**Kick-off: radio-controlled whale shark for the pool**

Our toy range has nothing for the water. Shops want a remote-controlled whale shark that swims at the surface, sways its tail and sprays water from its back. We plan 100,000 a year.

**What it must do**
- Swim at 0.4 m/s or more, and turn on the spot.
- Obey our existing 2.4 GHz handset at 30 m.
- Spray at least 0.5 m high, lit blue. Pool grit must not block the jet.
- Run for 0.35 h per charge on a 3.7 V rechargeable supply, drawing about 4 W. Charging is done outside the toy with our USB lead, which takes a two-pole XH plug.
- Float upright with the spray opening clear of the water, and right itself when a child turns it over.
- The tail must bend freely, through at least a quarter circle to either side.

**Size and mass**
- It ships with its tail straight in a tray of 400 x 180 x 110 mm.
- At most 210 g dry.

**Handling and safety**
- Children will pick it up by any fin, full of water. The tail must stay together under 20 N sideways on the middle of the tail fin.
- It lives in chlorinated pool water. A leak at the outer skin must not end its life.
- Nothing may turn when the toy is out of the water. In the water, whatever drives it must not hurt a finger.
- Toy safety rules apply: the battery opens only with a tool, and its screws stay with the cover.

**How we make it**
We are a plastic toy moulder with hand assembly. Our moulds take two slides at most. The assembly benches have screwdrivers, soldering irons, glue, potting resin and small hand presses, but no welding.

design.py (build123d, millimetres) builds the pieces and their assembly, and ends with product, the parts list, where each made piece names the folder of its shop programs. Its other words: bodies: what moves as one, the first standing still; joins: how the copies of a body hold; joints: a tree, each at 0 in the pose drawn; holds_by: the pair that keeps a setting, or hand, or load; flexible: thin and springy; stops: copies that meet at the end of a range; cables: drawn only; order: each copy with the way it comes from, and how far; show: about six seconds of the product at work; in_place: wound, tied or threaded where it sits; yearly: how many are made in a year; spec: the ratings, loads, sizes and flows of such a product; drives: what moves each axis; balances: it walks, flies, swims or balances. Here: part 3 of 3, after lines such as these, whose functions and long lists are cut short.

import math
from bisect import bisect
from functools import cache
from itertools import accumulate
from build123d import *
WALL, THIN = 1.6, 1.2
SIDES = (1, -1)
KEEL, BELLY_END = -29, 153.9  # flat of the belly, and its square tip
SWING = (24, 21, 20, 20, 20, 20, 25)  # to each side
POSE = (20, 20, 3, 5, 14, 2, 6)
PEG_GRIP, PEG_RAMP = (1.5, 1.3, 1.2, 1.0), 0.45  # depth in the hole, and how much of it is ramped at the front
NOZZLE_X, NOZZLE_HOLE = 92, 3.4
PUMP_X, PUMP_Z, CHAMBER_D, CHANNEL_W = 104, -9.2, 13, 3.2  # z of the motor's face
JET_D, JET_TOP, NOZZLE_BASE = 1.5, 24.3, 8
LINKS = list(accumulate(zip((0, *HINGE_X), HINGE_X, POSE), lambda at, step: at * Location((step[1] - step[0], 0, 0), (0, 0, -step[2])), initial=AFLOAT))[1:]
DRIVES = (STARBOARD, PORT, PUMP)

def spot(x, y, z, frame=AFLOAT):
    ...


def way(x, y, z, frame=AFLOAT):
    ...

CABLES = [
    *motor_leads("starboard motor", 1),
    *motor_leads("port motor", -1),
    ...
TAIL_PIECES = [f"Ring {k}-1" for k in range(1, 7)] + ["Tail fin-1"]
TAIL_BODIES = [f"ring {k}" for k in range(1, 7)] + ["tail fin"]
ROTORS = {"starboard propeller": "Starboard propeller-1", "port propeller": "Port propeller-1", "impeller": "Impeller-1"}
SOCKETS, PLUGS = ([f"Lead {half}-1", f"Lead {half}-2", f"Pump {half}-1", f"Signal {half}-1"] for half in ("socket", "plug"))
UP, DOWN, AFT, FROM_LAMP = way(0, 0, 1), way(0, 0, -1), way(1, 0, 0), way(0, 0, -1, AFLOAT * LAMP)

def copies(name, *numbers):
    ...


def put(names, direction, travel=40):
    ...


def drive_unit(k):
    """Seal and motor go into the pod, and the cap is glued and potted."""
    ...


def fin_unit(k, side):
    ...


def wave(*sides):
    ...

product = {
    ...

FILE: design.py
    "bodies": {
        "head": ["Belly shell-1"],
        **{body: [piece] for body, piece in zip(TAIL_BODIES, TAIL_PIECES)},
        "tail fin": ["Tail fin-1", "Tail pin-1"],
        "ring 1": ["Ring 1-1", "Ring 1 float-1"],
        "ring 2": ["Ring 2-1", "Starboard pelvic fin-1", "Port pelvic fin-1"],
        "ring 4": ["Ring 4-1", "Anal fin-1", "Ring 4 float-1", "Ring 5 pin-1"],
        "ring 5": ["Ring 5-1", "Ring 6 pin-1"],
        **{body: [wheel, f"Motor rotor-{k}"] for k, (body, wheel) in enumerate(ROTORS.items(), 1)},
    },
    "joins": [
        *([f"Motor can-{k}", f"Motor pod-{k}", "press"] for k in (1, 2, 3)),
        *([f"Pod cap-{k}", f"Motor pod-{k}", "glue"] for k in (1, 2, 3)),
        *([f"Cap potting-{k}", f"Pod cap-{k}", "glue"] for k in (1, 2, 3)),
        *([wheel, f"Motor rotor-{k}", "press"] for k, wheel in enumerate(ROTORS.values(), 1)),
        ["Guard grille-1", "Starboard guard-1", "glue"], ["Guard grille-2", "Port guard-1", "glue"],
        ["Motor pod-3", "Pump body-1", "glue"], ["Pump cover-1", "Pump body-1", "glue"], ["Nozzle-1", "Pump body-1", "glue"], ["Lamp-1", "Nozzle-1", "glue"],
        *([sleeve, "Lamp-1", "glue"] for sleeve in copies("Lamp sleeve", 1, 2)),
        *([f"Pin potting-{k}", held, "glue"] for k in (1, 2) for held in (f"Sensor pin-{k}", "Belly shell-1")),
        *([insert, "Belly shell-1", "press"] for insert in copies("Cover insert", 1, 2)),  # set hot from inside, against a shoulder
        *([socket, "Board-1", "solder"] for socket in SOCKETS),
        # The plugs hold by their contacts and a detent, and pull out by hand
        *([plug, socket, "press"] for plug, socket in zip(PLUGS, SOCKETS)), ["Cell plug-1", "Cell socket-1", "press"],
        ["Main frame-1", "Belly shell-1", "glue"], ["Board lid-1", "Main frame-1", "glue"],  # beads of sealant
        ["Trough potting-1", "Main frame-1", "glue"], ["Trough potting-1", "Board lid-1", "glue"],
        ["Feed potting-1", "Main frame-1", "glue"], ["Feed potting-1", "Belly shell-1", "glue"], ["Aerial potting-1", "Hinge frame-1", "glue"],
        *([piece, ahead, "snap"] for piece, ahead in zip(TAIL_PIECES[:len(PEG_GRIP)], ["Belly shell-1"] + TAIL_PIECES)), ["Ring 1-1", "Hinge frame-1", "snap"],
        ["Ring 5 pin-1", "Ring 4-1", "press"], ["Ring 6 pin-1", "Ring 5-1", "press"], ["Tail pin-1", "Tail fin-1", "press"],
        ["Starboard pelvic fin-1", "Ring 2-1", "glue"], ["Port pelvic fin-1", "Ring 2-1", "glue"], ["Anal fin-1", "Ring 4-1", "glue"],
        *([weight, "Belly shell-1", "glue"] for weight in copies("Trim weight", 1, 2, 3)),
        *([f"Ring {k} float-1", f"Ring {k}-1", "glue"] for k in (1, 4)),
    ],
    "joints": [
        *({"name": body, "type": "hinge", "on": "head", "moves": body, "at": spot(0, 0, 0, at), "axis": way(0, 0, 1, at)} for body, at in zip(ROTORS, DRIVES)),
        *({"name": f"H{k + 1}", "type": "hinge", "on": (["head"] + TAIL_BODIES)[k], "moves": TAIL_BODIES[k], "at": spot(0, 0, 0, LINKS[k]), "axis": UP,
           "range": [POSE[k] - SWING[k], POSE[k] + SWING[k]], "holds_by": "load"} for k in range(7)),
    ],
    "stops": [{"joint": f"H{k + 1}", "at": POSE[k] + side * SWING[k], "between": [TAIL_PIECES[k], (["Back shell-1"] + TAIL_PIECES)[k]]}
              for k in range(7) for side in SIDES],
    # Direct drives: torques after the seal's friction of 0.1 to 0.2 mN m, speeds in water. The propellers give about 0.4 m/s through the grilles, the pump a jet of 0.7 m.
    "drives": [{"joint": body, "by": [f"Motor can-{k}", f"Motor rotor-{k}"], "rated": 0.0007, "peak": 0.0016, "speed": 6 * rpm}
               for k, (body, rpm) in enumerate(zip(ROTORS, (8700, 8700, 10000)), 1)],
    "balances": True,  # it swims
    # Supply: one cell, 3.7 V, 1.1 A on average and 2.8 A with all three motors stalled, through its own protection board, the 3 A plug and the flying lead to J1.
    # Jammed motor: U1 reads the current at the shunt R11, with each motor on in turn, and stops one that draws its stall current for half a second.
    # Logic: 3.0 V from the regulator U3, 30 mA, for the controller U1 and the 2.4 GHz radio U2, whose coaxial aerial ends in the dorsal fin, above the water.
    # The aerial's jacket and braid end 1 mm up in the hole of the hinge frame's stud, and are potted there
    # Propellers: two bridges, Q3 to Q6 and Q7 to Q10 (4 A each), two-pole plugs J2 and J6, leads through the fin roots; 0.5 A running, 0.93 A stalled.
    # Pump: transistor Q1 with its diode D1, three-pole plug J3; the same currents. Lamp: transistor Q2, poles 3 and 4 of the four-pole plug J4, 8 mA.
    # Water sensor: two pins in the belly, poles 1 and 2 of J4. It is the only switch: out of the water, or without a signal, U1 stops all three motors.
    "cables": CABLES,
    # Each lead is soldered or crimped as its part goes in, and the tail's rings go on with the tail straight
    "order": [
        drive_unit(1), drive_unit(2), drive_unit(3), fin_unit(1, "Starboard"), fin_unit(2, "Port"),
        {"group": "pump", "steps": [{"put": ["Pump body-1"]}, put("@drive 3", UP, 40), put("Impeller-1", DOWN, 10), put("Pump cover-1", DOWN, 10)]},
        {"group": "nozzle", "steps": [{"put": ["Nozzle-1"]}, put("Lamp-1", FROM_LAMP, 10), put(copies("Lamp sleeve", 1, 2), FROM_LAMP, 10)]},
        {"group": "board", "steps": [{"put": ["Board-1"]}, put(SOCKETS, UP, 10)]},
        {"group": "ring 2", "steps": [{"put": ["Ring 2-1"]}, put(["Starboard pelvic fin-1", "Port pelvic fin-1"], DOWN, 15)]},
        {"group": "ring 4", "steps": [{"put": ["Ring 4-1"]}, put("Anal fin-1", DOWN, 15), put("Ring 4 float-1", way(-1, 0, 0, LINKS[3]), 25)]},
        {"group": "ring 1", "steps": [{"put": ["Ring 1-1"]}, put("Ring 1 float-1", way(-1, 0, 0, LINKS[0]), 35)]},
        {"group": "cover", "steps": [{"put": ["Cell cover-1"]}, put("Cell seal-1", UP, 10), put(copies("Cover screw", 1, 2), DOWN, 15),
                                     put(copies("Retaining washer", 1, 2), UP, 10)]},
        {"group": "cell", "steps": [{"put": ["Cell socket-1"]}, put("Cell plug-1", way(0, 1, 0), 10)]},
        {"put": ["Belly shell-1"]},
        put(copies("Cover insert", 1, 2), UP, 30), put(copies("Sensor pin", 1, 2), UP, 30), {"put": copies("Pin potting", 1, 2), "in_place": "poured"},
        *(put(weight, UP, 30) for weight in copies("Trim weight", 1, 2, 3)),
        put(["Main frame-1", "Hinge frame-1"], UP, 45), put("@pump", UP, 45), put("@nozzle", UP, 15),
        put("@Starboard fin", UP, 60), put("@Port fin", UP, 60),
        put(copies("Post screw", *range(1, 7)), UP, 50), put(copies("Fin screw", 1, 2, 3, 4), UP, 50),
        put("@board", UP, 25), put(copies("Board screw", 1, 2), UP, 25), put(PLUGS, UP, 15),
        put("Board lid-1", UP, 15), {"put": ["Trough potting-1", "Aerial potting-1"], "in_place": "poured"}, put("Head float-1", UP, 35),
        put("Back shell-1", UP, 60), put(copies("Shell screw", *range(1, 7)), DOWN, 50), {"put": ["Feed potting-1"], "in_place": "poured"},
        *(put(name, way(1, 0, 0, at), 25) for name, at in zip(("@ring 1", "@ring 2", "Ring 3-1", "@ring 4", "Ring 5-1", "Ring 6-1", "Tail fin-1"), LINKS)),
        put(["Ring 5 pin-1", "Ring 6 pin-1"], DOWN, 25), put("Tail pin-1", UP, 15),
        put("@cell", DOWN, 20), put("Cell-1", DOWN, 20), put("@cover", DOWN, 15),
    ],
    "show": [
        {"light": True, "seconds": 0.4},
        {"move": {**wave(0.9, 0.6, 0, -0.6, -0.9, -0.9, -0.9), "starboard propeller": -1440, "port propeller": 360}, "seconds": 1},
        {"move": {**wave(0, 0.6, 0.9, 0.9, 0.6, 0, -0.4), "starboard propeller": -2160, "port propeller": 1080}, "seconds": 0.8},
        {"move": {**wave(-0.9, -0.6, 0, 0.6, 0.9, 0.9, 0.9), "starboard propeller": -2520, "port propeller": 2520}, "seconds": 0.8},
        {"move": {**wave(0, -0.6, -0.9, -0.9, -0.6, 0, 0.4), "starboard propeller": -3240, "port propeller": 3240, "impeller": -1440}, "seconds": 0.8},
        {"move": {**wave(0.9, 0.6, 0, -0.6, -0.9, -0.9, -0.9), "starboard propeller": -4680, "port propeller": 3600, "impeller": -2880}, "seconds": 0.8},
        {"move": {**wave(0, 0, 0, 0, 0, 0, 0), "starboard propeller": -5760, "port propeller": 4680, "impeller": -4320}, "seconds": 0.8},
        {"move": {**{f"H{k}": 0 for k in range(1, 8)}, "starboard propeller": -7200, "port propeller": 5040}, "seconds": 0.8},
    ],
    "spec": {
        "grams": 175,
        "volts": 3.7, "watts": 4, "run_hours": 0.35,
        "flows": [{"of": "water", "bar": 0.15, "in": spot(PUMP_X, 0, KEEL + 2 * WALL), "out": spot(NOZZLE_X, 0, JET_TOP - 0.5), "bore": 1}],
    },
}
